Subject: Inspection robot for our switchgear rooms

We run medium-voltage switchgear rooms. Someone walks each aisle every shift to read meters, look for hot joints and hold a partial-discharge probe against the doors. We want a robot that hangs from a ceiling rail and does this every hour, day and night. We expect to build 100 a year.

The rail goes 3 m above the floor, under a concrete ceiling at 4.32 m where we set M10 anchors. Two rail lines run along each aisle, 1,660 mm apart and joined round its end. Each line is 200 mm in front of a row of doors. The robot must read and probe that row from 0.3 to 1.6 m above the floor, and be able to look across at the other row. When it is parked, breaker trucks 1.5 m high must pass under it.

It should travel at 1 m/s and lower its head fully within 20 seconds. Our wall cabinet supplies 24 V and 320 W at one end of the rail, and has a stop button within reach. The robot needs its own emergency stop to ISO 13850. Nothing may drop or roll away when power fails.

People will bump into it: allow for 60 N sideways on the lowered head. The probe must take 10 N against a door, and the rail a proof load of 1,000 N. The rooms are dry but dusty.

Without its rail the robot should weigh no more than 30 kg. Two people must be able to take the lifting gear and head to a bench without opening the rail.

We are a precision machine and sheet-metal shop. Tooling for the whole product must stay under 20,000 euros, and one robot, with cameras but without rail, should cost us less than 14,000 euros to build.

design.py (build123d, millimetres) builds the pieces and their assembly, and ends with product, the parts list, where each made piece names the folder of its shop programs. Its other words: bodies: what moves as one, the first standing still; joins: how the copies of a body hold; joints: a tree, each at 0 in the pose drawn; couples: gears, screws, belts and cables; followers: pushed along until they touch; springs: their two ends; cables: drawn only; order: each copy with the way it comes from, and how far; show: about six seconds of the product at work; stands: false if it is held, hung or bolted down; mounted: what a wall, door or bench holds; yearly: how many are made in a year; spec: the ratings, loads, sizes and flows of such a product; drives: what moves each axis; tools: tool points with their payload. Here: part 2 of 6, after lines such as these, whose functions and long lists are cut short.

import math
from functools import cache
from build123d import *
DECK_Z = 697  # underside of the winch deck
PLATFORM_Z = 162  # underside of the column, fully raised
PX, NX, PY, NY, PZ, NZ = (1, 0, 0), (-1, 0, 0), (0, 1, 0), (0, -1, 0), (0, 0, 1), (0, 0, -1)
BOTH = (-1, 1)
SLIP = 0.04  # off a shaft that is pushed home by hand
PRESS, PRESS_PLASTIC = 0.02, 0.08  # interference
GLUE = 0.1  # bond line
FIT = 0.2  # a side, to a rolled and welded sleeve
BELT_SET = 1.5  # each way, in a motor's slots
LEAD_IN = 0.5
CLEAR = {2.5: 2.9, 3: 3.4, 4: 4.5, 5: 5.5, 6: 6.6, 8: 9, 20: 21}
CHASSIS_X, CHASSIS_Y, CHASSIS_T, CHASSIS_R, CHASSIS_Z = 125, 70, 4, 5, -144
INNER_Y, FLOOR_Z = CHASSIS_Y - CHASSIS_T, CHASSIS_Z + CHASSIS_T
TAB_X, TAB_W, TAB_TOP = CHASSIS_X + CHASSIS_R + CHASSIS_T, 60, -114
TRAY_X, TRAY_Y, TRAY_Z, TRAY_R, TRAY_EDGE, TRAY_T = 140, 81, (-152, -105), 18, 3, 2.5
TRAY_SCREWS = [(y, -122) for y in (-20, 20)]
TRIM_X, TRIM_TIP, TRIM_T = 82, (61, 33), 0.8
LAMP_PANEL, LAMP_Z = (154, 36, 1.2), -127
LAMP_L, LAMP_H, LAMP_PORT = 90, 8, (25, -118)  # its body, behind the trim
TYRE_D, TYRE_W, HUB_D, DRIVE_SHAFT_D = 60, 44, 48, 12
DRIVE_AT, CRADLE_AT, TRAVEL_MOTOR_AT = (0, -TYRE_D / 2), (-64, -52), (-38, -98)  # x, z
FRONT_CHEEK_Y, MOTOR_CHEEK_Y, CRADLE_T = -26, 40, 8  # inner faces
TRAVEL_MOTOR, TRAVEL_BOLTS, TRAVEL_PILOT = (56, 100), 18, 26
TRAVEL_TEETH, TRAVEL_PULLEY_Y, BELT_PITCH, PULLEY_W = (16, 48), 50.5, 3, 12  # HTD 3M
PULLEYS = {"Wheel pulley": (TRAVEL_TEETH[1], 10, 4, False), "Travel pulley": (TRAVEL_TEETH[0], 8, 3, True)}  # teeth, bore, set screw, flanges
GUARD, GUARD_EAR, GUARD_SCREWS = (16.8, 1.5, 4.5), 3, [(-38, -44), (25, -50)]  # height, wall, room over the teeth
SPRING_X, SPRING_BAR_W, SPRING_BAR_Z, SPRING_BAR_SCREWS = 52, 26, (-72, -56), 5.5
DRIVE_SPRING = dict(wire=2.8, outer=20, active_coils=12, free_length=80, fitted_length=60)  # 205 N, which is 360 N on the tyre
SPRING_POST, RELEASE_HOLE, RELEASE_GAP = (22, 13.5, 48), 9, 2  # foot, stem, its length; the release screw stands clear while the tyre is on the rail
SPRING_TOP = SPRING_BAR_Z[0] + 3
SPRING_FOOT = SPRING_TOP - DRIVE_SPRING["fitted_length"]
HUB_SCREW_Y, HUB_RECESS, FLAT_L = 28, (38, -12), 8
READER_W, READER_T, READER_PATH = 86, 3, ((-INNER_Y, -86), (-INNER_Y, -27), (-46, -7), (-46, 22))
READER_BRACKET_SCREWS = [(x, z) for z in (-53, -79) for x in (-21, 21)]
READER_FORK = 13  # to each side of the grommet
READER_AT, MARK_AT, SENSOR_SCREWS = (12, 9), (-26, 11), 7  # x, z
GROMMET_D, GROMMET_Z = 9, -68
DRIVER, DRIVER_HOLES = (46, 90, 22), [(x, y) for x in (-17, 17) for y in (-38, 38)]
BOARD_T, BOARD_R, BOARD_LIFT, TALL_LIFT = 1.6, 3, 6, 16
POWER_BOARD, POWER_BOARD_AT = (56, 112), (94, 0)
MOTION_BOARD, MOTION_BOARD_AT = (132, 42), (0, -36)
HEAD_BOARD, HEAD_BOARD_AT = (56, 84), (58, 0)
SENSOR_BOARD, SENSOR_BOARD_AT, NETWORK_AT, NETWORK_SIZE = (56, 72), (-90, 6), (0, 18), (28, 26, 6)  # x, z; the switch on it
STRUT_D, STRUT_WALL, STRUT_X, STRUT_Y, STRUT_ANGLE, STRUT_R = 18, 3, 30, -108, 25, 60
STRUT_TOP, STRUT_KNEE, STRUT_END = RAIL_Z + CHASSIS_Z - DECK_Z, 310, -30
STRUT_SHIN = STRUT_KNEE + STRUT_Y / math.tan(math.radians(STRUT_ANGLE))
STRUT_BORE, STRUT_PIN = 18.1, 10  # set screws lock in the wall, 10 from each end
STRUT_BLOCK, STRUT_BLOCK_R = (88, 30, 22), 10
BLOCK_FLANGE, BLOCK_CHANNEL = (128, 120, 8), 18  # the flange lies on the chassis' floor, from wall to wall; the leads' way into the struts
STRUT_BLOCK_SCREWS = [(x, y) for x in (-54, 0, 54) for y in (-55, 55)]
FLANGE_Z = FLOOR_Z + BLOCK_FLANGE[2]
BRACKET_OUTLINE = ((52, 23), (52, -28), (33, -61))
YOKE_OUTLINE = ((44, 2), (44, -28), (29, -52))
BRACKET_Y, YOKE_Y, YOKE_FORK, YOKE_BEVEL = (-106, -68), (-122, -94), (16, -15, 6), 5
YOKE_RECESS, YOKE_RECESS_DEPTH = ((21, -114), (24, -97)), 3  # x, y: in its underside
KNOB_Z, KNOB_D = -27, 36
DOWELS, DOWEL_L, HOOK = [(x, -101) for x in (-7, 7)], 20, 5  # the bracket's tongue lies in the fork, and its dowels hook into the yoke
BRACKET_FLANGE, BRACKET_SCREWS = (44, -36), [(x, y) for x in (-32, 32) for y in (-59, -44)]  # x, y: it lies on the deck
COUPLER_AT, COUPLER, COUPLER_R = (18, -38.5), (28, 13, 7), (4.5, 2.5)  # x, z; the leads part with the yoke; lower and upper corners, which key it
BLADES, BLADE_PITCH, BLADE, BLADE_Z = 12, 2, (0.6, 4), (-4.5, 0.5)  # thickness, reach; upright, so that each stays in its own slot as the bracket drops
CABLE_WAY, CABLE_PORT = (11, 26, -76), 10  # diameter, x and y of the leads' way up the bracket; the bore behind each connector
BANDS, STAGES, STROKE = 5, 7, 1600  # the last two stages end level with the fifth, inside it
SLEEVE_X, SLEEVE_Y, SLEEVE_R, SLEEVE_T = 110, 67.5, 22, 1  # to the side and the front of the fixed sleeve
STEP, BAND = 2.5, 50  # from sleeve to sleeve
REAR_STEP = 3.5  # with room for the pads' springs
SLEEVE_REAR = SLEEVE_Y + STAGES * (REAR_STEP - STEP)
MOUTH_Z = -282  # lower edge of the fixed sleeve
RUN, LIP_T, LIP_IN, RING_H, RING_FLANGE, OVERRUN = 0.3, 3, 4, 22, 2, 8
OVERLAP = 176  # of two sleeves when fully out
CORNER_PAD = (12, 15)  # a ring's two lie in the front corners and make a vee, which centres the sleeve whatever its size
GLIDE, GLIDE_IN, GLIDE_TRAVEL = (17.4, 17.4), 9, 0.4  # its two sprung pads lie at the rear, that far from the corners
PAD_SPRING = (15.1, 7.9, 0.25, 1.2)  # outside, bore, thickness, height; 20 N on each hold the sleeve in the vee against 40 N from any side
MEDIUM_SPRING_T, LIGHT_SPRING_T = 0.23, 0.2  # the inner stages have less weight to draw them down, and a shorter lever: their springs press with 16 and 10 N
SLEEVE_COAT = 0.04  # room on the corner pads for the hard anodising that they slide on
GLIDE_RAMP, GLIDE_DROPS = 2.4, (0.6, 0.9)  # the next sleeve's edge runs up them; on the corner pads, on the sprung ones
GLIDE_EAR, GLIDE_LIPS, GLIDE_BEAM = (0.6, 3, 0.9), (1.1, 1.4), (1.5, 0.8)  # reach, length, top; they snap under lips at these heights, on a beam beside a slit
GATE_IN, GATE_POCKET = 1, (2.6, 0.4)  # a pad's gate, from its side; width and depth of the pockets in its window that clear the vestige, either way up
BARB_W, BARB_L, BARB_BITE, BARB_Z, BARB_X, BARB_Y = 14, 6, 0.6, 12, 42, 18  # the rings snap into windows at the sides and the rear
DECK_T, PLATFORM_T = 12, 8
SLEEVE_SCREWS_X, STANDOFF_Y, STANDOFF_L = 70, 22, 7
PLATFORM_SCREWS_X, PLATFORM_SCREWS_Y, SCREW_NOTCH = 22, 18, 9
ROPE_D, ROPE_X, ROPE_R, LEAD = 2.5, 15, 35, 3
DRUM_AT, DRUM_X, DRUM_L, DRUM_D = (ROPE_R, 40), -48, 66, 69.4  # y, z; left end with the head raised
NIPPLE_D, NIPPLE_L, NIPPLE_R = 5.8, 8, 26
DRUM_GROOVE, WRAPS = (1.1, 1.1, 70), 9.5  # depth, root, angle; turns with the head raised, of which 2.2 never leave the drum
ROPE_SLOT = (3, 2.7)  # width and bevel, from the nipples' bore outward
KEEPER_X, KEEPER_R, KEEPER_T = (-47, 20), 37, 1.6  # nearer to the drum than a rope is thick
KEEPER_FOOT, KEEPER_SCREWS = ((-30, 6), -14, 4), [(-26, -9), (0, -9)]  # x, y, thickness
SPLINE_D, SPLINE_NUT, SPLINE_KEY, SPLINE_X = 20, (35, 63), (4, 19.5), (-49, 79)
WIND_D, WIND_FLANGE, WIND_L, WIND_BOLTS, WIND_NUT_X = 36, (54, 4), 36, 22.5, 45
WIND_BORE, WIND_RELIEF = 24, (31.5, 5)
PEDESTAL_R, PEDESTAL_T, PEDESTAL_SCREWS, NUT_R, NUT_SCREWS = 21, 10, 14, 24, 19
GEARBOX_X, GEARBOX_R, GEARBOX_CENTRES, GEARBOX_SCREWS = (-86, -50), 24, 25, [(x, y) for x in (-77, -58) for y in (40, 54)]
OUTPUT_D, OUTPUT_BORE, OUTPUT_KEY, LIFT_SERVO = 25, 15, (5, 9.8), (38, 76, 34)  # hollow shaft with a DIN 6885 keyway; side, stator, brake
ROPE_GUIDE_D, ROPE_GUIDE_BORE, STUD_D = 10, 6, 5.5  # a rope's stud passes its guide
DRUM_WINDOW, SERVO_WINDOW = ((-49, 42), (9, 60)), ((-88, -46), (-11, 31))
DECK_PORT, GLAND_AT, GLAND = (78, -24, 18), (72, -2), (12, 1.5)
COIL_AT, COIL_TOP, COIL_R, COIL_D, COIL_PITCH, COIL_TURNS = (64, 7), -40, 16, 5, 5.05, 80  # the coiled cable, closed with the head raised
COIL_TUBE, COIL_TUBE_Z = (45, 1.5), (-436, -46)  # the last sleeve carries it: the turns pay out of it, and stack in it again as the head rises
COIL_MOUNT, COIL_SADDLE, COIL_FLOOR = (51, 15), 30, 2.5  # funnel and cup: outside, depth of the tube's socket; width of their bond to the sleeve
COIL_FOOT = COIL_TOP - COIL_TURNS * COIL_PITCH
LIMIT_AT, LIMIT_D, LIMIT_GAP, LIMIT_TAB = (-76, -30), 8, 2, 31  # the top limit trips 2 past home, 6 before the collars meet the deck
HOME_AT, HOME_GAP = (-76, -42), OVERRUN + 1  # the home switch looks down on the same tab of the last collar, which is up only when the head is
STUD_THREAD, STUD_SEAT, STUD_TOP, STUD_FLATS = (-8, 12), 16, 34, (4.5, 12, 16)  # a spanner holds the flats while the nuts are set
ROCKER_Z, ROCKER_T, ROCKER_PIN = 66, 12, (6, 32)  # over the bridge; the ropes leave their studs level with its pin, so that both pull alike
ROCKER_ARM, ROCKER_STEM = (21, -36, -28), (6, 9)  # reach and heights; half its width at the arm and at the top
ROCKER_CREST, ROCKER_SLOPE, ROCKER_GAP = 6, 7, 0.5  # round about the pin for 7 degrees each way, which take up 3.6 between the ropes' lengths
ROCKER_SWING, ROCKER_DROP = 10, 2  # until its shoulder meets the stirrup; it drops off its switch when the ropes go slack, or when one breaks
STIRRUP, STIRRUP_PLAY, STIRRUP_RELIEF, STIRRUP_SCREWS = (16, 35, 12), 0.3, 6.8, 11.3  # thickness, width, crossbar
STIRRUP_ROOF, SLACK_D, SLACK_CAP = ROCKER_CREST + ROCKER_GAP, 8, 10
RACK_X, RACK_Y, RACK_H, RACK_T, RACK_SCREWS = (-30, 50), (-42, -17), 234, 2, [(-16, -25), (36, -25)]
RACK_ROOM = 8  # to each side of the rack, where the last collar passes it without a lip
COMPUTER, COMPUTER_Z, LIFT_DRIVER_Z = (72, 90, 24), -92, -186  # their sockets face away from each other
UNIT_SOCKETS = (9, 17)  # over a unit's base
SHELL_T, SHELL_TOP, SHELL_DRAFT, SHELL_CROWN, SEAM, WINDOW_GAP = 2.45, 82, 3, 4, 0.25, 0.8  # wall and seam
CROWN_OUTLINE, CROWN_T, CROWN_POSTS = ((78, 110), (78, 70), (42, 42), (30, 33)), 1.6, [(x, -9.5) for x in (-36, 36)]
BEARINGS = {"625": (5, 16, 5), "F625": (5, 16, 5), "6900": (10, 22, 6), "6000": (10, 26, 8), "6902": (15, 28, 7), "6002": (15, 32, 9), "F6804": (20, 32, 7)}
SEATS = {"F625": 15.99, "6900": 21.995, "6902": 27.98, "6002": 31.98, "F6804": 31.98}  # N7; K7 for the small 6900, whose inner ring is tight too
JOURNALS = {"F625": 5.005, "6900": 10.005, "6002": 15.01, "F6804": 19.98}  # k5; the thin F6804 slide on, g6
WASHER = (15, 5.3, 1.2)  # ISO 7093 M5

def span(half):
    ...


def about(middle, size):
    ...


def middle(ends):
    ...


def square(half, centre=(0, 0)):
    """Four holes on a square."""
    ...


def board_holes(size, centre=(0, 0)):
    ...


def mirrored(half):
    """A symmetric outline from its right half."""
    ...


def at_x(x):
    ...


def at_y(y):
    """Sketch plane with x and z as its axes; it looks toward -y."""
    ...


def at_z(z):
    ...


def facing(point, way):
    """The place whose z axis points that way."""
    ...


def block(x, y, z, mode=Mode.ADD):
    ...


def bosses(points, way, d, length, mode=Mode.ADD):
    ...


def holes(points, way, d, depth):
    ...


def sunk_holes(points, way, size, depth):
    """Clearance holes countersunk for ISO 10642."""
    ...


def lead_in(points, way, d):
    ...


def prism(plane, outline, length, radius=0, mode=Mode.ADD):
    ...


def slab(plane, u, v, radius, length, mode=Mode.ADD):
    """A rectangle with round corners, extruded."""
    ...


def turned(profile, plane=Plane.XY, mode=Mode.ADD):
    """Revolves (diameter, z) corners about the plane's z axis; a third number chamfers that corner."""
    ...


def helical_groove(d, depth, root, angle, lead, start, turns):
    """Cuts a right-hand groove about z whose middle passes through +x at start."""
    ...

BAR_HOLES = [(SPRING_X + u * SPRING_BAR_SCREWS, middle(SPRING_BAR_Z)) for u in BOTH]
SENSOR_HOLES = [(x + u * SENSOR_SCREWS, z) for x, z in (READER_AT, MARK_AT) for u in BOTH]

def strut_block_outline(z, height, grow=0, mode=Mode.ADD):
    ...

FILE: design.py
def cradle_cheek(inner, way, outline):
    """A cheek of the drive cradle; its bearing and bush go in from the inner face."""
    def on(points):
        return [(x, inner, z) for x, z in points]

    seat, width = SEATS["6900"], BEARINGS["6900"][2]
    prism(at_y(max(inner, inner + way[1] * CRADLE_T)), outline, CRADLE_T, 8)
    holes(on([DRIVE_AT]), way, 18, CRADLE_T)
    holes(on([DRIVE_AT]), way, seat, width)
    lead_in(on([DRIVE_AT]), way, seat)
    holes(on([CRADLE_AT]), way, 12, CRADLE_T)
    lead_in(on([CRADLE_AT]), way, 12)
    holes(on(BAR_HOLES), way, CLEAR[4], CRADLE_T)


def cradle_top(z):
    return [(66, -73), (66, -52), (14, z), (-14, z), (-76, -42)]


def make_front_cheek():
    with BuildPart() as cheek:
        cradle_cheek(FRONT_CHEEK_Y, NY, [*cradle_top(-13), (-76, -64), (-48, -64), (0, -50), (36, -73)])
    return cheek.part


def motor_slots(plane, at, toward, pilot, bolts, t):
    """The motor slides in them, to tension its belt."""
    angle = math.degrees(math.atan2(toward[1] - at[1], toward[0] - at[0]))
    with BuildSketch(plane) as slots:
        for points, width in (([at], pilot + 0.2), (square(bolts, at), CLEAR[4])):
            with Locations(points):
                SlotCenterToCenter(2 * BELT_SET, width, rotation=angle)
    extrude(slots.sketch, t, mode=Mode.SUBTRACT)


def make_motor_cheek():
    with BuildPart() as cheek:
        cradle_cheek(MOTOR_CHEEK_Y, PY, [*cradle_top(-1), (-76, -80), (-64, -125), (-10, -125), (6, -73)])  # it closes the belt guard
        motor_slots(at_y(MOTOR_CHEEK_Y + CRADLE_T), TRAVEL_MOTOR_AT, DRIVE_AT, TRAVEL_PILOT, TRAVEL_BOLTS, CRADLE_T)
        holes([(x, MOTOR_CHEEK_Y, z) for x, z in GUARD_SCREWS], PY, 3, CRADLE_T)
    return cheek.part


def make_spring_bar():
    with BuildPart() as bar:
        block(about(SPRING_X, SPRING_BAR_W), (FRONT_CHEEK_Y, MOTOR_CHEEK_Y), SPRING_BAR_Z)
        holes([(SPRING_X, 0, SPRING_BAR_Z[0])], PZ, DRIVE_SPRING["outer"] + 1, SPRING_TOP - SPRING_BAR_Z[0])
        holes([(SPRING_X, 0, SPRING_BAR_Z[1])], NZ, RELEASE_HOLE, SPRING_BAR_Z[1] - SPRING_TOP)
        for y, way in ((FRONT_CHEEK_Y, PY), (MOTOR_CHEEK_Y, NY)):
            holes([(x, y, z) for x, z in BAR_HOLES], way, 4, 12)
    return bar.part


def make_spring_post():
    """The screw in its top stops the cradle when the robot is off the rail; run down, it draws the tyre clear."""
    seat, (foot, stem, length) = SPRING_FOOT - FLANGE_Z, SPRING_POST
    with BuildPart() as post:
        turned([(0, 0), (foot, 0, LEAD_IN), (foot, seat, LEAD_IN), (stem, seat), (stem, seat + length, 1.5), (0, seat + length)])
        holes([(0, 0, 0)], PZ, 5, 12)
        holes([(0, 0, seat + length)], NZ, 5, 22)
    return post.part


def make_release_screw():
    with BuildPart() as screw:
        add(make_screw("Release screw"))
        bosses([(0, 0, 0)], NZ, WASHER[0], WASHER[2])
    return screw.part


def make_cradle_shaft():
    journal, near, far = 10 - SLIP, FRONT_CHEEK_Y + 1.1, MOTOR_CHEEK_Y - 1.1
    with BuildPart() as shaft:
        turned([(0, -INNER_Y), (journal, -INNER_Y, LEAD_IN), (journal, near), (14, near, 0.3), (14, far, 0.3), (journal, far), (journal, INNER_Y, LEAD_IN), (0, INNER_Y)])
        for s in BOTH:
            holes([(0, 0, s * INNER_Y)], (0, 0, -s), 5, 12)
    return shaft.part


def make_drive_shaft():
    body, journal = DRIVE_SHAFT_D - SLIP, JOURNALS["6900"]
    start, end = FRONT_CHEEK_Y - BEARINGS["6900"][2], TRAVEL_PULLEY_Y + PULLEY_W
    with BuildPart() as shaft:
        turned([(0, start), (journal, start, LEAD_IN), (journal, FRONT_CHEEK_Y), (body, FRONT_CHEEK_Y, 0.3), (body, MOTOR_CHEEK_Y, 0.3), (journal, MOTOR_CHEEK_Y), (journal, end, LEAD_IN), (0, end)])
        block(span(10), (DRIVE_SHAFT_D / 2 - 1, 10), about(HUB_SCREW_Y, FLAT_L), Mode.SUBTRACT)
        block(span(10), (4, 10), (TRAVEL_PULLEY_Y, end), Mode.SUBTRACT)
    return shaft.part


def make_drive_hub():
    half, end, (recess, floor) = TYRE_W / 2, HUB_SCREW_Y + 6, HUB_RECESS
    with BuildPart() as hub:
        turned([(DRIVE_SHAFT_D, floor), (recess, floor), (recess, -half, LEAD_IN), (HUB_D, -half, 1), (HUB_D, half, LEAD_IN), (24, half), (24, end, LEAD_IN), (DRIVE_SHAFT_D, end, LEAD_IN)])
        holes([(0, 12, HUB_SCREW_Y)], NY, 4, 12)
    return hub.part


def make_drive_tyre():
    with BuildPart() as tyre:
        turned([(HUB_D + GLUE, -TYRE_W / 2), (TYRE_D, -TYRE_W / 2, 1), (TYRE_D, TYRE_W / 2, 1), (HUB_D + GLUE, TYRE_W / 2)])
    return tyre.part


def make_cradle_bush():
    with BuildPart() as bush:
        turned([(10.04, -1), (16, -1), (16, 0), (12 + 2 * PRESS, 0), (12 + 2 * PRESS, CRADLE_T), (10.04, CRADLE_T)])
    return bush.part


def flatted_shaft(d, z, flat_from):
    """A motor's shaft along z, with a flat on +y."""
    bosses([(0, 0, z[0])], PZ, d, z[1] - z[0])
    block(span(d), (d * 0.4, d), (flat_from, z[1]), Mode.SUBTRACT)


def make_travel_motor():
    side, length = TRAVEL_MOTOR
    with BuildPart() as motor:
        slab(at_z(-30), span(side / 2), span(side / 2), 6, 30)  # planetary gearbox
        bosses([(0, 0, -30)], NZ, side - 2, 44)  # stator
        bosses([(0, 0, -74)], NZ, side - 8, length - 74)  # brake and encoder
        bosses([(0, 0, 0)], PZ, TRAVEL_PILOT, 2)
        holes([(0, 0, 2)], NZ, 8.1, 22)
        holes([(x, y, 0) for x, y in square(TRAVEL_BOLTS)], NZ, 4, 10)
    return motor.part


def make_travel_motor_shaft():
    with BuildPart() as shaft:
        flatted_shaft(8, (-19.9, TRAVEL_PULLEY_Y + PULLEY_W - MOTOR_CHEEK_Y), TRAVEL_PULLEY_Y - MOTOR_CHEEK_Y)
    return shaft.part


def pulley_radius(teeth):
    """Over the teeth of an HTD 3M pulley."""
    return teeth * BELT_PITCH / (2 * math.pi) - 0.38


def make_pulley(name):
    """The large one has no flanges, so that the belt slips over it."""
    teeth, bore, screw, flanged = PULLEYS[name]
    r = pulley_radius(teeth)
    with BuildPart() as pulley:
        with BuildSketch():
            Circle(r)
            with PolarLocations(r - 0.1 * BELT_PITCH, teeth):
                Circle(0.3 * BELT_PITCH, mode=Mode.SUBTRACT)
        extrude(amount=PULLEY_W)
        if flanged:
            bosses([(0, 0, 0), (0, 0, PULLEY_W - 1)], PZ, 2 * r + 4.5, 1)
        with BuildPart(mode=Mode.SUBTRACT):
            flatted_shaft(bore + SLIP, (0, PULLEY_W), 0)
        holes([(0, 0, PULLEY_W / 2)], PY, screw, r)
    return pulley.part


def belt_outline(extra):
    """Round both pulleys, that far outside their teeth."""
    (r, a), (big, b) = ((pulley_radius(n) + extra, Vector(*p)) for n, p in zip(TRAVEL_TEETH, (TRAVEL_MOTOR_AT, DRIVE_AT)))
    way = (b - a).normalized()
    out = [way.rotate(Axis.Z, s * (90 + math.degrees(math.asin((big - r) / (b - a).length)))) for s in BOTH]
    with BuildSketch() as outline:
        with BuildLine():
            for n in out:
                Line(a + n * r, b + n * big)
            ThreePointArc(a + out[0] * r, a - way * r, a + out[1] * r)
            ThreePointArc(b + out[0] * big, b + way * big, b + out[1] * big)
        make_face()
    return outline.sketch


def make_belt():
    """The back of the toothed belt; its teeth lie in the pulleys'."""
    with BuildPart() as belt:
        extrude(belt_outline(0.35 * BELT_PITCH), 9, dir=PZ)
        extrude(belt_outline(0), 9, dir=PZ, mode=Mode.SUBTRACT)
    return belt.part


def make_belt_guard():
    """Its open side, on the motor cheek, is z = height."""
    height, wall, room = GUARD
    with BuildPart() as guard:
        extrude(belt_outline(room + wall), height, dir=PZ)
        fillet(guard.edges().group_by(Axis.Z)[0], wall)
        bosses([(x, y, height) for x, y in GUARD_SCREWS], NZ, 13, GUARD_EAR)
        extrude(belt_outline(room).moved(Pos(0, 0, wall)), height, dir=PZ, mode=Mode.SUBTRACT)
        holes([(x, y, height) for x, y in GUARD_SCREWS], NZ, CLEAR[3], GUARD_EAR)
    return guard.part


def make_spring(sizes):
    with BuildPart() as spring:
        bosses([(0, 0, 0)], PZ, sizes["outer"], sizes["fitted_length"])
        holes([(0, 0, 0)], PZ, sizes["outer"] - 2 * sizes["wire"], sizes["fitted_length"])
    return spring.part


def make_reader_bracket():
    front = list(READER_PATH)
    lean = READER_T * math.tan(math.radians(22.5))
    back = [(y + READER_T, z - lean * (0 < k < 3)) for k, (y, z) in enumerate(front)]
    with BuildPart() as bracket:
        with BuildSketch(Plane.YZ) as section:
            Polygon(*front, *reversed(back), align=None)
            for corner, r in ((front[1], 2), (back[1], 1), (front[2], 1), (back[2], 2)):
                fillet(section.vertices().sort_by_distance((*corner, 0))[0], r * READER_T)
        extrude(amount=READER_W / 2, both=True)
        holes([(x, -INNER_Y, z) for x, z in READER_BRACKET_SCREWS], PY, 3, READER_T)
        holes([(x, front[3][0], z) for x, z in SENSOR_HOLES], PY, CLEAR[3], READER_T)
        slab(at_y(READER_T - INNER_Y), span(READER_FORK), (2 * GROMMET_Z, GROMMET_Z + READER_FORK), READER_FORK - 1, READER_T, Mode.SUBTRACT)
    return bracket.part


def make_tag_reader():
    with BuildPart() as reader:
        slab(Plane.XY, span(13.5), (-10, 25), 1.5, 12)
        for x in range(-10, 11, 5):
            block(about(x, 1.5), (-10, 25), (10.5, 12), Mode.SUBTRACT)
        holes([(s * SENSOR_SCREWS, 0, 0) for s in BOTH], PZ, 3, 6)
    return reader.part


def make_mark_sensor():
    with BuildPart() as sensor:
        slab(Plane.XY, span(11), (-6, 17), 2, 9)
        holes([(s * SENSOR_SCREWS, 0, 0) for s in BOTH], PZ, 3, 6)
    return sensor.part


def make_grommet(hole, flange, t=CHASSIS_T):
    d = hole + PRESS_PLASTIC
    with BuildPart() as grommet:
        turned([(hole - 2, -t), (d, -t), (d, 0), (flange, 0), (flange, 2.5, 1), (hole - 2, 2.5)])
    return grommet.part


def electronics_unit(size):
    """A finned case with four M3 holes in its base and its sockets at one end."""
    width, length, height = size
    with BuildPart() as unit:
        slab(Plane.XY, span(width / 2), span(length / 2), 2, height)
        for x in range(-15, 16, 6):
            block(about(x, 3), span(length / 2 - 14), (height - 4, height), Mode.SUBTRACT)
        block(span(14), (-length / 2, 3 - length / 2), UNIT_SOCKETS, Mode.SUBTRACT)
        holes([(x, y, 0) for x, y in DRIVER_HOLES], PZ, 3, 6)
    return unit.part


def make_servo_driver():
    return electronics_unit(DRIVER)


def make_computer():
    return electronics_unit(COMPUTER)


def bare_board(size):
    with BuildPart() as board:
        slab(Plane.XY, span(size[0] / 2), span(size[1] / 2), BOARD_R, BOARD_T)
        holes([(x, y, 0) for x, y in board_holes(size)], PZ, 3.2, BOARD_T)
    return board.part


def make_power_board():
    return bare_board(POWER_BOARD)


def make_motion_board():
    return bare_board(MOTION_BOARD)


def make_head_board():
    return bare_board(HEAD_BOARD)


def make_sensor_board():
    return bare_board(SENSOR_BOARD)


def make_network_switch():
    width, length, height = NETWORK_SIZE
    with BuildPart() as module:
        slab(Plane.XY, span(width / 2), span(length / 2), 1, height)
    return module.part


def make_pillar(size, length, stud):
    """Hexagon spacer, stud below and thread above."""
    with BuildPart() as pillar:
        with BuildSketch():
            RegularPolygon({3: 2.75, 4: 3.5}[size], 6, major_radius=False)
        extrude(amount=length)
        bosses([(0, 0, 0)], NZ, size, stud)
        holes([(0, 0, length)], NZ, size, length - 1)
    return pillar.part


def make_tray_half():
    low, top = TRAY_Z
    height = STRUT_BLOCK[2]
    with BuildPart() as tray:
        slab(at_z(low), span(TRAY_X), span(TRAY_Y), TRAY_R, top - low)
        fillet(tray.edges().group_by(Axis.Z)[0], TRAY_EDGE)
        for step, down in ((6, 6), (3, low - CHASSIS_Z + height)):  # collar round the strut block
            strut_block_outline(low - down, down, step)
        slab(at_z(low + TRAY_T), span(TRAY_X - TRAY_T), span(TRAY_Y - TRAY_T), TRAY_R - TRAY_T, top - low, Mode.SUBTRACT)
        strut_block_outline(CHASSIS_Z - height, height, RUN, Mode.SUBTRACT)
        bosses([(TAB_X, y, z) for y, z in TRAY_SCREWS], PX, 12, TRAY_X - TAB_X - 1)
        holes([(TAB_X, y, z) for y, z in TRAY_SCREWS], PX, CLEAR[4], TRAY_X - TAB_X)
        block(span(LAMP_L / 2 + 1), span(TRAY_Y), about(LAMP_Z, LAMP_H + 2), Mode.SUBTRACT)
        block((SEAM, TRAY_X), span(TRAY_Y), (CHASSIS_Z - height, top), Mode.INTERSECT)
    return tray.part


def make_tray_trim():
    face, under, r = -TRAY_Y - GLUE, TRAY_Z[0] - GLUE, TRAY_EDGE
    with BuildPart() as trim:
        slab(at_x(-TRIM_X), (face - TRIM_T, 0), (under - TRIM_T, 0), r + TRIM_T, 2 * TRIM_X)
        slab(at_x(-TRIM_X), (face, 20), (under, 20), r, 2 * TRIM_X, Mode.SUBTRACT)
        outline = mirrored([(TRIM_X, face - TRIM_T), (TRIM_X, face + 6), (TRIM_TIP[0], -TRIM_TIP[1])])
        prism(at_z(under - TRIM_T), outline, TRAY_Z[1] - under + TRIM_T, mode=Mode.INTERSECT)
        slab(at_y(face), span(LAMP_L / 2), about(LAMP_Z, LAMP_H), 3, TRIM_T, Mode.SUBTRACT)
    return trim.part


def make_status_lamp():
    face, (length, height, t) = -TRAY_Y - GLUE - TRIM_T, LAMP_PANEL
    with BuildPart() as lamp:
        slab(at_y(face), span(length / 2), about(LAMP_Z, height), 1.5, t)
        slab(at_y(face), span(LAMP_L / 2 - 0.2), about(LAMP_Z, LAMP_H - 0.4), 2.8, -7)
    return lamp.part


# ================================================================ struts
def make_strut_block():
    """It hangs through the chassis' floor by its flange, which takes the column's weight and moment out to the side walls."""
    (length, _, height), (long, wide, t), way = STRUT_BLOCK, BLOCK_FLANGE, STRUT_D - 2 * STRUT_WALL
    struts = [s * STRUT_X for s in BOTH]
    with BuildPart() as block_:
        slab(at_z(CHASSIS_T), span(long / 2), span(wide / 2), 6, t)
        strut_block_outline(-height, height + CHASSIS_T)
        with BuildSketch(at_z(CHASSIS_T)):
            SlotCenterToCenter(2 * STRUT_X, BLOCK_CHANNEL)
        extrude(amount=t, mode=Mode.SUBTRACT)
        holes([(x, 0, 0) for x in struts], NZ, STRUT_BORE, height)
        lead_in([(x, 0, -height) for x in struts], PZ, STRUT_BORE)
        holes([(x, 0, 0) for x in struts], PZ, way, CHASSIS_T)
        lead_in([(x, 0, CHASSIS_T) for x in struts], NZ, way)
        holes([(x, y, CHASSIS_T) for x, y in STRUT_BLOCK_SCREWS], PZ, 5, t)
        holes([(SPRING_X, 0, CHASSIS_T)], PZ, CLEAR[5], t)
        for s in BOTH:
            holes([(s * length / 2, 0, -STRUT_PIN)], (-s, 0, 0), 5, length / 2 - STRUT_X)
    return block_.part


def make_strut():
    with BuildPart() as strut:
        with BuildLine():
            FilletPolyline((0, 0, STRUT_TOP), (0, 0, STRUT_KNEE), (0, STRUT_Y, STRUT_SHIN), (0, STRUT_Y, STRUT_END), radius=STRUT_R)
        with BuildSketch(at_z(STRUT_TOP)):
            Circle(STRUT_D / 2)
            Circle(STRUT_D / 2 - STRUT_WALL, mode=Mode.SUBTRACT)
        sweep()
        holes([(-STRUT_D, 0, STRUT_TOP - STRUT_PIN), (-STRUT_D, STRUT_Y, STRUT_END + STRUT_PIN)], PX, 5.1, 2 * STRUT_D)
    return strut.part


COUPLERS = [facing((s * COUPLER_AT[0], YOKE_Y[1], COUPLER_AT[1]), NY) for s in BOTH]
CABLE_PORTS = [(s * CABLE_WAY[1], YOKE_Y[1], COUPLER_AT[1]) for s in BOTH]
BLADE_X = [(k - (BLADES - 1) / 2) * BLADE_PITCH for k in range(BLADES)]


def coupler_body(plane, way, gap=0, mode=Mode.ADD):
    """From the parting face into the yoke (1) or the bracket (-1)."""
    width, height, depth = COUPLER
    with BuildSketch(plane) as outline:
        Rectangle(width - 2 * gap, height - 2 * gap)
        for edge, r in zip((0, -1), COUPLER_R):
            fillet(outline.vertices().group_by(Axis.Y)[edge], r - gap)
    extrude(outline.sketch, depth, dir=plane.z_dir * way, mode=mode)

def make_yoke():
    front, back = YOKE_Y
    side, top = YOKE_OUTLINE[0]
    with BuildPart() as yoke:
        with BuildSketch(at_y(back)) as outline:
            Polygon(*mirrored(YOKE_OUTLINE), align=None)
            fillet([v for v in outline.vertices() if v.Y < top], 7)
        extrude(amount=back - front)
        chamfer([e for e in yoke.edges().group_by(Axis.Y)[0] if e.center().Z < top], YOKE_BEVEL)
        slab(at_y(back), span(YOKE_FORK[0]), (YOKE_FORK[1], 20), YOKE_FORK[2], back - front, Mode.SUBTRACT)
        prism(at_z(YOKE_OUTLINE[-1][1]), mirrored(YOKE_RECESS), YOKE_RECESS_DEPTH, 3.5, Mode.SUBTRACT)
        holes([(s * STRUT_X, STRUT_Y, top) for s in BOTH], NZ, STRUT_BORE, top - STRUT_END)
        lead_in([(s * STRUT_X, STRUT_Y, top) for s in BOTH], NZ, STRUT_BORE)
        holes([(0, front, KNOB_Z)], PY, CLEAR[8], back - front)
        holes([(x, y, YOKE_FORK[1]) for x, y in DOWELS], NZ, 6.1, HOOK)
        for at in COUPLERS:
            coupler_body(Plane(at), 1, mode=Mode.SUBTRACT)
        holes(CABLE_PORTS, NY, CABLE_PORT, back - STRUT_Y + CABLE_WAY[0] / 2)
        holes([(s * STRUT_X, STRUT_Y, STRUT_END) for s in BOTH], NZ, CABLE_WAY[0], STRUT_END - COUPLER_AT[1])
        for s in BOTH:
            holes([(s * side, STRUT_Y, STRUT_END + STRUT_PIN)], (-s, 0, 0), 5, side - STRUT_X)
    return yoke.part


def bracket_outline(gap=0):
    with BuildSketch(at_y(BRACKET_Y[1])) as outline:
        Polygon(*mirrored(BRACKET_OUTLINE), align=None)
        fillet(outline.vertices(), 6)
        offset(amount=gap)
    return outline.sketch.face()


def make_strut_bracket():
    """The housing is lifted into the yoke and let down on it; it then hangs there without the knob."""
    (front, back), top, (half, floor, r), (way_d, _, way_y) = BRACKET_Y, BRACKET_OUTLINE[0][1], YOKE_FORK, CABLE_WAY
    with BuildPart() as bracket:
        extrude(bracket_outline(), back - front, dir=NY)
        with BuildSketch(at_y(YOKE_Y[1])) as pocket:
            Polygon(*mirrored([(YOKE_OUTLINE[0][0], top + 20), *[(x, z - HOOK) for x, z in YOKE_OUTLINE[1:]]]), align=None)
            fillet(pocket.vertices(), 7)
            offset(amount=0.2)
        extrude(amount=YOKE_Y[1] - front, mode=Mode.SUBTRACT)
        slab(at_y(YOKE_Y[1]), span(half - 0.2), (floor, YOKE_OUTLINE[0][1]), r, YOKE_Y[1] - front)  # tongue
        block(span(BRACKET_FLANGE[0]), (back, BRACKET_FLANGE[1]), (DECK_T, top))
        sunk_holes([(x, y, top) for x, y in BRACKET_SCREWS], NZ, 6, top - DECK_T)
        holes([(0, back, KNOB_Z)], NY, 8, back - YOKE_Y[1])
        holes([(x, y, floor) for x, y in DOWELS], PZ, 6 - PRESS, top - floor)
        for at in COUPLERS:
            coupler_body(Plane(at), -1, mode=Mode.SUBTRACT)
        holes(CABLE_PORTS, PY, CABLE_PORT, back - YOKE_Y[1])
        holes([(x, way_y, z) for x, _, z in CABLE_PORTS], PZ, way_d, top - COUPLER_AT[1])
    return bracket.part


def make_yoke_plug():
    """The live half, potted on the floor of its pocket: each contact lies sunk in a slot of its own."""
    (t, reach), (low, top) = BLADE, BLADE_Z
    with BuildPart() as plug_:
        coupler_body(Plane.XY, 1, GLUE)
        for x in BLADE_X:
            block(about(x, t + 0.5), (low - 0.3, top + HOOK + 0.3), (0, reach + 1.3), Mode.SUBTRACT)
    return plug_.part


def make_bracket_socket():
    """Its two outer blades are the ground, and meet first."""
    t, reach = BLADE
    with BuildPart() as socket:
        coupler_body(Plane.XY, -1, GLUE)
        for x in BLADE_X:
            block(about(x, t), BLADE_Z, (0, reach + (abs(x) == BLADE_X[-1])))
    return socket.part


def make_star_knob():
    with BuildPart() as knob:
        with BuildSketch(at_z(14)) as star:
            Circle(KNOB_D / 2)
            with PolarLocations(KNOB_D / 2 + 2, 5, 90):
                Circle(6, mode=Mode.SUBTRACT)
            fillet(star.vertices(), 2)
        extrude(amount=10)
        turned([(0, -50), (8, -50, 0.6), (8, 0), (17, 0), (17, 8), (22, 14), (0, 14)])
    return knob.part


def make_dowel(d, length):
    with BuildPart() as dowel:
        turned([(0, 0), (d, 0, d / 10), (d, length, d / 10), (0, length)])
    return dowel.part


# ================================================================ column
def sleeve_sides(k):
    """Half the width, the front and the rear of sleeve k; 0 is the fixed one."""
    return SLEEVE_X - k * STEP, k * STEP - SLEEVE_Y, SLEEVE_REAR - k * REAR_STEP


def sleeve_shape(k, z, length, grow=0, mode=Mode.ADD):
    """The outline of sleeve k, grown all round."""
    x, front, rear = sleeve_sides(k)
    slab(at_z(z), span(x + grow), (front - grow, rear + grow), SLEEVE_R + grow, length, mode)


def sleeve_top(k):
    return -OVERRUN - k * LIP_T if k else DECK_T


def sleeve_mouth(k):
    return MOUTH_Z - k * BAND if k < BANDS else PLATFORM_Z - DECK_Z


def sleeve_travel(k):
    """Until its collar's legs stand on the mouth ring of the sleeve outside it."""
    return sleeve_top(k) - sleeve_mouth(k - 1) - OVERLAP


def on_walls(k, z, rear_x, side_y, front_x=()):
    """Planes on the outside of sleeve k, with y up and z outward: front, left, right, rear."""
    x, front, rear = sleeve_sides(k)
    spots = [((u, front, z), NY) for u in front_x] + [((s * x, v, z), (s, 0, 0)) for s in BOTH for v in side_y] + [((u, rear, z), PY) for u in rear_x]
    return [Plane(p, x_dir=Vector(PZ).cross(Vector(way)), z_dir=way) for p, way in spots]


def corner_radii(in_collar):
    """Of the corner that carries a pad and of the one that slides on it; then how far the pad's edges lie from the centre of the first."""
    seat, face = (SLEEVE_R, SLEEVE_R - SLEEVE_T)[::1 if in_collar else -1]
    return seat, face, math.sqrt(seat ** 2 - (CORNER_PAD[0] / 2) ** 2)


def pad_planes(k, in_collar):
    """The seats of one ring's pads between sleeves k - 1 and k, with y up and z away from the sleeve that carries them: both front corners, then the rear."""
    z = sleeve_top(k) - RING_H / 2 if in_collar else sleeve_mouth(k - 1) + RING_FLANGE + RING_H / 2
    (x, front, rear), out = sleeve_sides(k - (not in_collar)), 1 if in_collar else -1
    spots = [(Vector(s * (x - SLEEVE_R), front + SLEEVE_R, z) + way * corner_radii(in_collar)[2], way) for s in BOTH for way in [Vector(s, -1, 0).normalized()]]
    spots += [(Vector(u, rear - SLEEVE_T * (not in_collar), z), Vector(PY)) for u in span(sleeve_sides(k)[0] - SLEEVE_R - GLIDE_IN)]
    return [Plane(p, x_dir=Vector(PZ).cross(way * out), z_dir=way * out) for p, way in spots]


def pad_windows(k, in_collar):
    (reach, ear, _), (beam, slit), (wide, deep) = GLIDE_EAR, GLIDE_BEAM, GATE_POCKET
    for n, plane in enumerate(pad_planes(k, in_collar)):
        under, (x, y) = plane.offset(-STEP), (size / 2 + FIT for size in (CORNER_PAD, GLIDE)[n // 2])
        for ends in (span(x), (x + beam, x + beam + slit), (-x - beam - slit, -x - beam)):
            slab(under, ends, span(y), 0, 3 * STEP, Mode.SUBTRACT)
        for s in BOTH:
            slab(under, (s * (x - wide), s * x), (0, s * (y + deep)), 0, 3 * STEP, Mode.SUBTRACT)
        slab(under, span(x + reach), span(ear / 2 + FIT), 0, STEP + GLIDE_LIPS[n // 2], Mode.SUBTRACT)


def barb_planes(k, way):
    """At the catching edges of sleeve k's windows, which run on that way: -1 at its top, 1 at its mouth."""
    z = sleeve_mouth(k) + BARB_Z if way > 0 else sleeve_top(k) - BARB_Z
    return on_walls(k, z, span(BARB_X), span(BARB_Y))


def barbs(k, way):
    """A collar's reach in from outside its sleeve, a mouth ring's out from inside; the next sleeve keeps them in."""
    wall = -SLEEVE_T if way > 0 else 0
    root, tip = wall - way * FIT, wall + way * BARB_BITE
    outline = [(root, 0.1), (tip, 0.1), (tip, 1.5), (root, BARB_L - 0.5)]
    for plane in barb_planes(k, way):
        side = Plane(plane.origin + plane.x_dir * way * BARB_W / 2, x_dir=plane.z_dir, z_dir=plane.x_dir * -way)
        prism(side, outline, BARB_W)


def platform_planes():
    return on_walls(STAGES, sleeve_mouth(STAGES) + PLATFORM_T / 2, span(PLATFORM_SCREWS_X), span(PLATFORM_SCREWS_Y))


def screw_notches():
    """The heads of the platform's screws rise into the stages that end level with it."""
    for plane in platform_planes():
        slab(plane, span(SCREW_NOTCH / 2), (-2 * SCREW_NOTCH, SCREW_NOTCH / 2), SCREW_NOTCH / 2 - 0.5, (STAGES - BANDS) * REAR_STEP, Mode.SUBTRACT)


def sleeve(k):
    low, top = sleeve_mouth(k) + RING_FLANGE * (k < STAGES), sleeve_top(k)
    with BuildPart() as tube:
        sleeve_shape(k, low, top - low)
        sleeve_shape(k, low, top - low, -SLEEVE_T, Mode.SUBTRACT)
        for way in [-1] * (k > 0) + [1] * (k < STAGES):
            for plane in barb_planes(k, way):
                slab(plane, span(BARB_W / 2 + 0.5), sorted((0, way * BARB_L)), 0, -SLEEVE_T, Mode.SUBTRACT)
        if k == 0:
            holes([(s * SLEEVE_SCREWS_X, -SLEEVE_Y, DECK_T / 2) for s in BOTH], PY, CLEAR[4], SLEEVE_Y + SLEEVE_REAR)
            holes([(-SLEEVE_X, s * STANDOFF_Y, DECK_T / 2) for s in BOTH], PX, CLEAR[4], 2 * SLEEVE_X)
        if BANDS <= k < STAGES:
            screw_notches()
        if k == STAGES:
            add([Solid.make_cylinder(CLEAR[4] / 2, SLEEVE_T, plane.offset(-SLEEVE_T)) for plane in platform_planes()], mode=Mode.SUBTRACT)
    return tube.part


def collar(k):
    """Carries the upper pads, stops on the mouth ring outside it by a leg in each corner, and lifts the collar outside by its lip."""
    top, (x, front, rear) = sleeve_top(k), sleeve_sides(k)
    legs = (top - OVERLAP + RING_FLANGE + RING_H, top - RING_H)
    with BuildPart() as ring:
        sleeve_shape(k - 1, legs[0], top + LIP_T - legs[0], -SLEEVE_T - RUN)
        chamfer(ring.edges().group_by(Axis.Z)[-1], LEAD_IN)
        sleeve_shape(k, legs[0], top - legs[0], FIT, Mode.SUBTRACT)
        sleeve_shape(k, top, LIP_T, -LIP_IN, Mode.SUBTRACT)
        block(span(x - SLEEVE_R + STEP), span(SLEEVE_X), legs, Mode.SUBTRACT)
        block(span(SLEEVE_X), (front + SLEEVE_R - STEP, rear - SLEEVE_R + REAR_STEP), legs, Mode.SUBTRACT)
        pad_windows(k, True)
        barbs(k, -1)
        if k == STAGES:  # the home switch sees it, and it presses the top limit switch
            bosses([(*LIMIT_AT, top)], PZ, LIMIT_TAB, LIP_T)
            slab(at_z(top), (RACK_X[0] - RACK_ROOM, RACK_X[1] + RACK_ROOM), (front + SLEEVE_T, 0), LIP_IN, LIP_T, Mode.SUBTRACT)  # flush with the sleeve, to pass the rack
    return ring.part


def mouth_ring(k):
    low = sleeve_mouth(k)
    with BuildPart() as ring:
        sleeve_shape(k, low, RING_FLANGE)
        sleeve_shape(k, low + RING_FLANGE, RING_H, -SLEEVE_T - FIT)
        sleeve_shape(k + 1, low, RING_FLANGE + RING_H, RUN, Mode.SUBTRACT)
        pad_windows(k + 1, False)
        barbs(k, 1)
        if k >= BANDS:
            screw_notches()
    return ring.part


def pad_ears(width):
    reach, length, top = GLIDE_EAR
    prism(at_y(length / 2), mirrored([(width / 2, GLIDE_TRAVEL), (width / 2 + reach, top - 0.1), (width / 2 + reach, top)]), length)


def corner_pad(in_collar):
    """It fills the gap between the corners of two sleeves, where their walls are stiff."""
    (width, length), (seat, face, chord), out = CORNER_PAD, corner_radii(in_collar), 1 if in_collar else -1
    end, foot, face, modes = length / 2, face - out * GLIDE_DROPS[0], face - out * SLEEVE_COAT, (Mode.SUBTRACT, Mode.INTERSECT)[::out]
    with BuildPart() as pad:
        block(span(width / 2), span(end), span(2 * STEP))
        pad_ears(width)
        bosses([(0, -end, -out * chord)], PY, 2 * seat, length, modes[0])
        turned([(0, -end), (2 * foot, -end), (2 * face, GLIDE_RAMP - end), (2 * face, end - GLIDE_RAMP), (2 * foot, end), (0, end)],
               Plane(facing((0, 0, STEP * math.sqrt(2) - out * chord), PY)), modes[1])
    return pad.part


def make_collar_pad():
    return corner_pad(True)


def make_mouth_pad():
    return corner_pad(False)


def make_slide_pad():
    """Until the next sleeve is on, its ears hold it on its spring, with the feet of its ramps inside the ring."""
    (width, length), (d, bore, _, height), face = GLIDE, PAD_SPRING, REAR_STEP - SLEEVE_T
    with BuildPart() as pad:
        prism(at_x(-width / 2), mirrored([(length / 2, GLIDE_TRAVEL), (length / 2, face - GLIDE_DROPS[1]), (length / 2 - GLIDE_RAMP, face)]), width)
        pad_ears(width)
        turned([(bore - FIT, 0), (d + FIT, 0), (d + FIT, height), (bore - FIT, height)], mode=Mode.SUBTRACT)
    return pad.part


def pad_spring(t):
    d, bore, _, height = PAD_SPRING
    with BuildPart() as spring:
        turned([(bore, height - t), (d, 0), (d, t), (bore, height)])
    return spring.part


def make_pad_spring():
    return pad_spring(PAD_SPRING[2])


def make_medium_pad_spring():
    return pad_spring(MEDIUM_SPRING_T)


def make_light_pad_spring():
    return pad_spring(LIGHT_SPRING_T)


def coil_mount(z, socket):
    """A ring round one end of the tube, with a saddle out to the last sleeve's wall."""
    d, (outer, depth) = COIL_TUBE[0], COIL_MOUNT
    bosses([(0, 0, z[0])], PZ, outer, z[1] - z[0])
    block((0, sleeve_sides(STAGES)[0] - SLEEVE_T - GLUE - COIL_AT[0]), span(COIL_SADDLE / 2), z)
    holes([(0, 0, 0)], socket, d + 2 * GLUE, depth)


def make_coil_funnel():
    (d, wall), (outer, depth) = COIL_TUBE, COIL_MOUNT
    with BuildPart() as funnel:
        coil_mount(span(depth), NZ)
        turned([(0, 0), (d - 2 * wall, 0), (outer - 2, depth), (0, depth)], mode=Mode.SUBTRACT)
    return funnel.part


def make_coil_cup():
    """The stack of turns stands on its floor; the cable's tail leaves through its side."""
    (d, wall), (outer, depth), floor = COIL_TUBE, COIL_MOUNT, COIL_FOOT - COIL_D / 2 - COIL_TUBE_Z[0]
    with BuildPart() as cup:
        coil_mount((floor - COIL_FLOOR, depth), PZ)
        holes([(0, 0, 0)], NZ, d - 2 * wall, -floor)
        block((-outer, 0), about(COIL_R, COIL_D + 1), (floor - COIL_FLOOR, floor + COIL_D + 1), Mode.SUBTRACT)
    return cup.part


def make_coil_tube():
    d, wall = COIL_TUBE
    return plain_ring(d, d - 2 * wall, COIL_TUBE_Z[1] - COIL_TUBE_Z[0])


def make_sleeve_0():
    return sleeve(0)


def make_sleeve_1():
    return sleeve(1)


def make_sleeve_2():
    return sleeve(2)


def make_sleeve_3():
    return sleeve(3)


def make_sleeve_4():
    return sleeve(4)


def make_sleeve_5():
    return sleeve(5)


def make_sleeve_6():
    return sleeve(6)


def make_sleeve_7():
    return sleeve(7)


def make_collar_1():
    return collar(1)


def make_collar_2():
    return collar(2)


def make_collar_3():
    return collar(3)


def make_collar_4():
    return collar(4)


def make_collar_5():
    return collar(5)


def make_collar_6():
    return collar(6)


def make_collar_7():
    return collar(7)


def make_mouth_ring_0():
    return mouth_ring(0)


def make_mouth_ring_1():
    return mouth_ring(1)


def make_mouth_ring_2():
    return mouth_ring(2)


def make_mouth_ring_3():
    return mouth_ring(3)


def make_mouth_ring_4():
    return mouth_ring(4)


def make_mouth_ring_5():
    return mouth_ring(5)


def make_mouth_ring_6():
    return mouth_ring(6)


# ================================================================ winch
PEDESTAL_HOLES = [(SPLINE_X[1] + PEDESTAL_T / 2, DRUM_AT[0] + s * PEDESTAL_SCREWS) for s in BOTH]
NUT_HOLES = [(WIND_NUT_X + PEDESTAL_T / 2, DRUM_AT[0] + s * NUT_SCREWS) for s in BOTH]
DRUM_HOLES = [(WIND_BOLTS * math.cos(a), WIND_BOLTS * math.sin(a)) for a in map(math.radians, range(45, 360, 90))]
RACK_HOLES = [(middle(RACK_X) + x, z + y) for z in (COMPUTER_Z, LIFT_DRIVER_Z) for x, y in DRIVER_HOLES]
ANCHOR_Z = [s * ROPE_X - DRUM_X - WRAPS * LEAD for s in BOTH]  # where the ropes enter the drum
GROOVE_START = ANCHOR_Z[0] % LEAD - 2 * LEAD
STIRRUP_SLOT_W, STIRRUP_SLOT = ROCKER_PIN[0] + 0.2, (0.1 - ROCKER_DROP, -0.1)  # the centres of its ends


def make_deck():
    inset = SLEEVE_T + FIT
    with BuildPart() as deck:
        sleeve_shape(0, 0, DECK_T, -inset)
        for window in (DRUM_WINDOW, SERVO_WINDOW):
            slab(Plane.XY, *window, 5.5, DECK_T, Mode.SUBTRACT)
        holes([(*DECK_PORT[:2], 0)], PZ, DECK_PORT[2], DECK_T)
        holes([(s * ROPE_X, 0, 0) for s in BOTH], PZ, ROPE_GUIDE_D, DECK_T)
        sunk_holes([(*p, 0) for p in PEDESTAL_HOLES + GEARBOX_SCREWS], PZ, 5, DECK_T)
        sunk_holes([(*p, 0) for p in NUT_HOLES], PZ, 4, DECK_T)
        for size, points in ((3, board_holes(MOTION_BOARD, MOTION_BOARD_AT) + CROWN_POSTS + KEEPER_SCREWS), (4, RACK_SCREWS), (5, [HOME_AT]),
                             (6, BRACKET_SCREWS), (LIMIT_D, [LIMIT_AT]), (GLAND[0], [GLAND_AT])):
            holes([(*p, 0) for p in points], PZ, size, DECK_T)
        for s, y in zip(BOTH, (inset - SLEEVE_Y, SLEEVE_REAR - inset)):
            holes([(u * SLEEVE_SCREWS_X, y, DECK_T / 2) for u in BOTH], (0, -s, 0), 4, 11)
            holes([(s * (SLEEVE_X - inset), u * STANDOFF_Y, DECK_T / 2) for u in BOTH], (-s, 0, 0), 4, 11)
    return deck.part


def pedestal(r, screws, size):
    """A round-topped plate about the drum's axis, tapped from below."""
    down = DRUM_AT[1] - DECK_T
    with BuildSketch() as outline:
        Circle(r)
        Rectangle(2 * r, down, align=(Align.CENTER, Align.MAX))
    extrude(outline.sketch, PEDESTAL_T)
    holes([(s * screws, -down, PEDESTAL_T / 2) for s in BOTH], PY, size, 12)


def make_pedestal():
    seat, width = SEATS["6002"], BEARINGS["6002"][2]
    with BuildPart() as plate:
        pedestal(PEDESTAL_R, PEDESTAL_SCREWS, 5)
        holes([(0, 0, 0)], PZ, 28, PEDESTAL_T)
        holes([(0, 0, 0)], PZ, seat, width)
        lead_in([(0, 0, 0)], PZ, seat)
    return plate.part


def make_winding_nut():
    with BuildPart() as nut:
        pedestal(NUT_R, NUT_SCREWS, 4)
        holes([(0, 0, 0)], PZ, WIND_D, PEDESTAL_T)
    return nut.part


@cache
def make_drum():
    half, bevel, rim = ROPE_SLOT[0] / 2, ROPE_SLOT[1], DRUM_D / 2
    with BuildPart() as drum:
        turned([(SPLINE_NUT[0] + SLIP, 0, LEAD_IN), (DRUM_D, 0), (DRUM_D, DRUM_L), (SPLINE_NUT[0] + SLIP, DRUM_L, LEAD_IN)])
        block((0, SPLINE_KEY[1]), span(SPLINE_KEY[0] / 2), (0, DRUM_L), Mode.SUBTRACT)
        holes([(x, y, DRUM_L) for x, y in DRUM_HOLES], NZ, 3, 9)
        holes([(NIPPLE_R, 0, 0)], PZ, NIPPLE_D + 0.2, DRUM_L)  # a keyhole: each rope slides in from the end with its nipple on
        prism(Plane.XY, [(r, y) for y, r in mirrored([(half, NIPPLE_R), (half, rim - bevel), (half + 2 * bevel, rim + bevel)])], DRUM_L, mode=Mode.SUBTRACT)
        helical_groove(DRUM_D, *DRUM_GROOVE, LEAD, GROOVE_START, DRUM_L // LEAD + 3)
    return drum.part


def make_rope_keeper():
    """A hood over the wraps, which keeps a slack rope in its groove."""
    (y, z), (left, right), (ends, toe, t) = DRUM_AT, KEEPER_X, KEEPER_FOOT
    with BuildPart() as keeper:
        for r, mode in ((KEEPER_R + KEEPER_T, Mode.ADD), (KEEPER_R, Mode.SUBTRACT)):
            with BuildSketch(at_x(left)) as outline:
                with Locations((y, z)):
                    Circle(r)
                    Rectangle(2 * r, 2 * r, align=(Align.CENTER, Align.MAX))
            extrude(outline.sketch, right - left, mode=mode)
        block(KEEPER_X, span(SLEEVE_X), (DECK_T, 2 * z), Mode.INTERSECT)
        block(ends, (toe, y - KEEPER_R), (DECK_T, DECK_T + t))
        holes([(s * ROPE_X, 0, DECK_T) for s in BOTH], PZ, ROPE_GUIDE_D + 4, t / 2 + 0.3)  # over the guides' flanges
        holes([(*p, DECK_T) for p in KEEPER_SCREWS], PZ, CLEAR[3], t)
    return keeper.part


def make_winding_screw():
    (flange, t), (relief, width) = WIND_FLANGE, WIND_RELIEF
    spigot, bore = SPLINE_NUT[0], WIND_BORE
    depth = DRUM_L - SPLINE_NUT[1]
    with BuildPart() as screw:
        turned([(bore, -depth, LEAD_IN), (spigot, -depth, LEAD_IN), (spigot, 0), (flange, 0, 0.3), (flange, t, 0.3), (relief, t), (relief, t + width),
                (WIND_D, t + width), (WIND_D, WIND_L, 1), (bore, WIND_L, LEAD_IN)])
        sunk_holes([(x, y, t) for x, y in DRUM_HOLES], NZ, 3, t)
    return screw.part


def ball_tracks(d, z, mode):
    bosses([(s * SPLINE_D / 2, 0, z[0]) for s in BOTH], PZ, d, z[1] - z[0], mode)


def make_spline_shaft():
    """Its left end is keyed in the gearbox, so that no belt lies between the drum and the brake."""
    journal, width, (left, right) = JOURNALS["6002"], BEARINGS["6002"][2], SPLINE_X
    end, stub, (key, reach) = GEARBOX_X[0], OUTPUT_BORE - SLIP / 2, OUTPUT_KEY
    with BuildPart() as shaft:
        turned([(0, end), (stub, end, LEAD_IN), (stub, left), (SPLINE_D, left, LEAD_IN), (SPLINE_D, right, LEAD_IN), (journal, right), (journal, right + width, LEAD_IN), (0, right + width)])
        ball_tracks(4, SPLINE_X, Mode.SUBTRACT)
        block(span(key / 2 - 0.01), (0, reach - 0.3), about(middle(GEARBOX_X), 25))
    return shaft.part


def make_spline_nut():
    d, length = SPLINE_NUT
    with BuildPart() as nut:
        turned([(SPLINE_D + 0.1, 0), (d, 0, LEAD_IN), (d, length, LEAD_IN), (SPLINE_D + 0.1, length)])
        ball_tracks(3.9, (0, length), Mode.ADD)
        block((d / 2 - 1, SPLINE_KEY[1] - 0.2), span(SPLINE_KEY[0] / 2 - 0.01), about(length / 2, 26))
    return nut.part


GEARBOX_FOOT = DECK_T - DRUM_AT[1]
GEARBOX_HOLES = [(y - DRUM_AT[0], GEARBOX_FOOT, x) for x, y in GEARBOX_SCREWS]


def make_lift_motor():
    """About the drum's axis, with y up: the gearbox stands on the deck, and the servo hangs through it."""
    (left, right), (side, stator, brake), worm = GEARBOX_X, LIFT_SERVO, -GEARBOX_CENTRES
    with BuildPart() as motor:
        bosses([(0, 0, left)], PZ, 2 * GEARBOX_R, right - left)
        block((worm, GEARBOX_R), (GEARBOX_FOOT, 0), GEARBOX_X)
        slab(at_y(GEARBOX_R - 6), about(worm, 28), GEARBOX_X, 4, GEARBOX_R - 6 - GEARBOX_FOOT)
        slab(at_y(GEARBOX_FOOT), about(worm, side), about(middle(GEARBOX_X), side), 4, stator)
        bosses([(worm, GEARBOX_FOOT - stator, middle(GEARBOX_X))], NY, side - 2, brake)  # brake and encoder
        holes([(0, 0, left)], PZ, OUTPUT_D + 0.1, right - left)
        holes(GEARBOX_HOLES, PY, 5, 11)
    return motor.part


def make_lift_motor_shaft():
    ends, (key, reach) = (GEARBOX_X[0], SPLINE_X[0]), OUTPUT_KEY
    with BuildPart() as shaft:
        turned([(OUTPUT_BORE, ends[0]), (OUTPUT_D, ends[0]), (OUTPUT_D, ends[1]), (OUTPUT_BORE, ends[1], LEAD_IN)])
        block(span(key / 2), (0, reach), ends, Mode.SUBTRACT)
    return shaft.part


def make_rack():
    width = RACK_X[1] - RACK_X[0]
    with BuildPart() as rack:
        slab(at_x(RACK_X[0]), (RACK_Y[0], 20), (-2 * RACK_H, 0), 2 * RACK_T, width)
        slab(at_x(RACK_X[0]), (RACK_Y[0] + RACK_T, 40), (-2 * RACK_H, -RACK_T), RACK_T, width, Mode.SUBTRACT)
        block(RACK_X, RACK_Y, (-RACK_H, 0), Mode.INTERSECT)
        holes([(*p, 0) for p in RACK_SCREWS], NZ, CLEAR[4], RACK_T)
        holes([(x, RACK_Y[0], z) for x, z in RACK_HOLES], PY, CLEAR[3], RACK_T)
    return rack.part


def make_home_switch():
    tip = sleeve_top(STAGES) + LIP_T + HOME_GAP
    with BuildPart() as switch:
        turned([(0, tip), (5, tip), (5, DECK_T), (8, DECK_T), (8, DECK_T + 3), (5, DECK_T + 3), (5, DECK_T + 6), (0, DECK_T + 6)])
    return switch.part


def make_limit_switch():
    tip = sleeve_top(STAGES) + LIP_T + LIMIT_GAP
    with BuildPart() as switch:
        turned([(0, tip), (4, tip, 1), (4, tip + OVERRUN), (LIMIT_D, tip + OVERRUN), (LIMIT_D, DECK_T), (12, DECK_T), (12, DECK_T + 4), (8, DECK_T + 4), (8, DECK_T + 10), (0, DECK_T + 10)])
    return switch.part


def make_slack_switch():
    """The rocker holds its plunger in with 3 N of the 8 N or more that the ropes pull while the head goes down."""
    top = STIRRUP[2]
    with BuildPart() as switch:
        turned([(0, 2), (SLACK_D, 2), (SLACK_D, top), (12, top), (12, top + 4), (8, top + 4), (8, top + SLACK_CAP), (0, top + SLACK_CAP)])
        with Locations((0, 0, 2.5 - ROCKER_GAP)):
            Sphere(2.5)
    return switch.part


def make_rope_guide():
    d, bore, flange = ROPE_GUIDE_D - SLIP, ROPE_GUIDE_BORE, ROPE_GUIDE_D + 2
    with BuildPart() as guide:
        turned([(bore, -DECK_T + 1), (d, -DECK_T + 1, LEAD_IN), (d, 0), (flange, 0), (flange, 2), (bore, 2)])
    return guide.part


def make_cable_gland():
    with BuildPart() as gland:
        with BuildSketch():
            RegularPolygon(7.5, 6, major_radius=False)
        extrude(amount=4)
        turned([(0, -8), (GLAND[0], -8), (GLAND[0], 4), (15, 4), (15, 16, 3), (0, 16)])
        holes([(0, 0, -8)], PZ, 5, 24)
    return gland.part


def make_rope_stud():
    (low, shank), (across, *flats) = STUD_THREAD, STUD_FLATS
    with BuildPart() as stud:
        turned([(0, low), (5, low, LEAD_IN), (5, shank), (STUD_D, shank), (STUD_D, STUD_TOP, 1), (ROPE_D, STUD_TOP), (ROPE_D, STUD_SEAT), (0, STUD_SEAT)])
        for s in BOTH:
            block(span(STUD_D), (s * across / 2, s * STUD_D), flats, Mode.SUBTRACT)
    return stud.part


def make_rope_rocker():
    """About its pin. It shares the load between the ropes; two nuts clamp each stud to its arm."""
    (reach, low, top), (root, shoulder), slope = ROCKER_ARM, ROCKER_STEM, math.radians(ROCKER_SLOPE)
    ridge = ROCKER_CREST / math.cos(slope)
    half = [(reach, low), (reach, top), (root, top), (root, top / 2), (shoulder, top / 4), (shoulder, ridge - shoulder * math.tan(slope))]
    with BuildPart() as rocker:
        with BuildSketch(at_y(ROCKER_T / 2)) as outline:
            Polygon(*half, (0, ridge), *[(-x, z) for x, z in reversed(half)], align=None)
            fillet([v for v in outline.vertices() if round(abs(v.X)) == root], 3.5)
            fillet(outline.vertices().sort_by(Axis.Y)[-1], ROCKER_CREST)
        extrude(amount=ROCKER_T)
        holes([(0, -ROCKER_T / 2, 0)], PY, ROCKER_PIN[0] - PRESS, ROCKER_T)
        holes([(s * ROPE_X, 0, low) for s in BOTH], PZ, CLEAR[5], top - low)
    return rocker.part


def make_rope_stirrup():
    """The platform hangs by it on the rocker's pin, which taut ropes draw up to the top of its slots."""
    (t, width, bar), inner = STIRRUP, ROCKER_T / 2 + STIRRUP_PLAY
    with BuildPart() as stirrup:
        block(span(t / 2), span(width / 2), (-ROCKER_Z, STIRRUP_ROOF + bar))
        with BuildSketch(at_x(-t / 2)) as fork:
            with Locations((0, STIRRUP_ROOF - STIRRUP_RELIEF / 2)):
                Rectangle(2 * inner, 2 * ROCKER_Z, align=(Align.CENTER, Align.MAX))
                SlotCenterToCenter(2 * inner, STIRRUP_RELIEF)
        extrude(fork.sketch, t, mode=Mode.SUBTRACT)
        with BuildSketch(at_y(width / 2)) as slot:
            with Locations((0, middle(STIRRUP_SLOT))):
                SlotCenterToCenter(STIRRUP_SLOT[1] - STIRRUP_SLOT[0], STIRRUP_SLOT_W, rotation=90)
        extrude(slot.sketch, width, mode=Mode.SUBTRACT)
        holes([(0, 0, STIRRUP_ROOF)], PZ, SLACK_D, bar)
        holes([(0, s * STIRRUP_SCREWS, -ROCKER_Z) for s in BOTH], PZ, 5, 15)
    return stirrup.part


# ================================================================ housing
def housing_section(z, a, b, r):
    lean = (b - SHELL_CROWN) * math.tan(math.radians(SHELL_DRAFT))
    corner = (a - lean, b - SHELL_CROWN)
    with BuildSketch(at_z(z)) as section:
        with BuildLine():
            for s in BOTH:
                Polyline((s * corner[0], -corner[1]), (s * a, 0), (s * corner[0], corner[1]))
                ThreePointArc((-corner[0], s * corner[1]), (0, s * b), (corner[0], s * corner[1]))
        make_face()
        fillet([v for v in section.vertices() if abs(v.Y) > 1], r)
    return section.sketch.face()
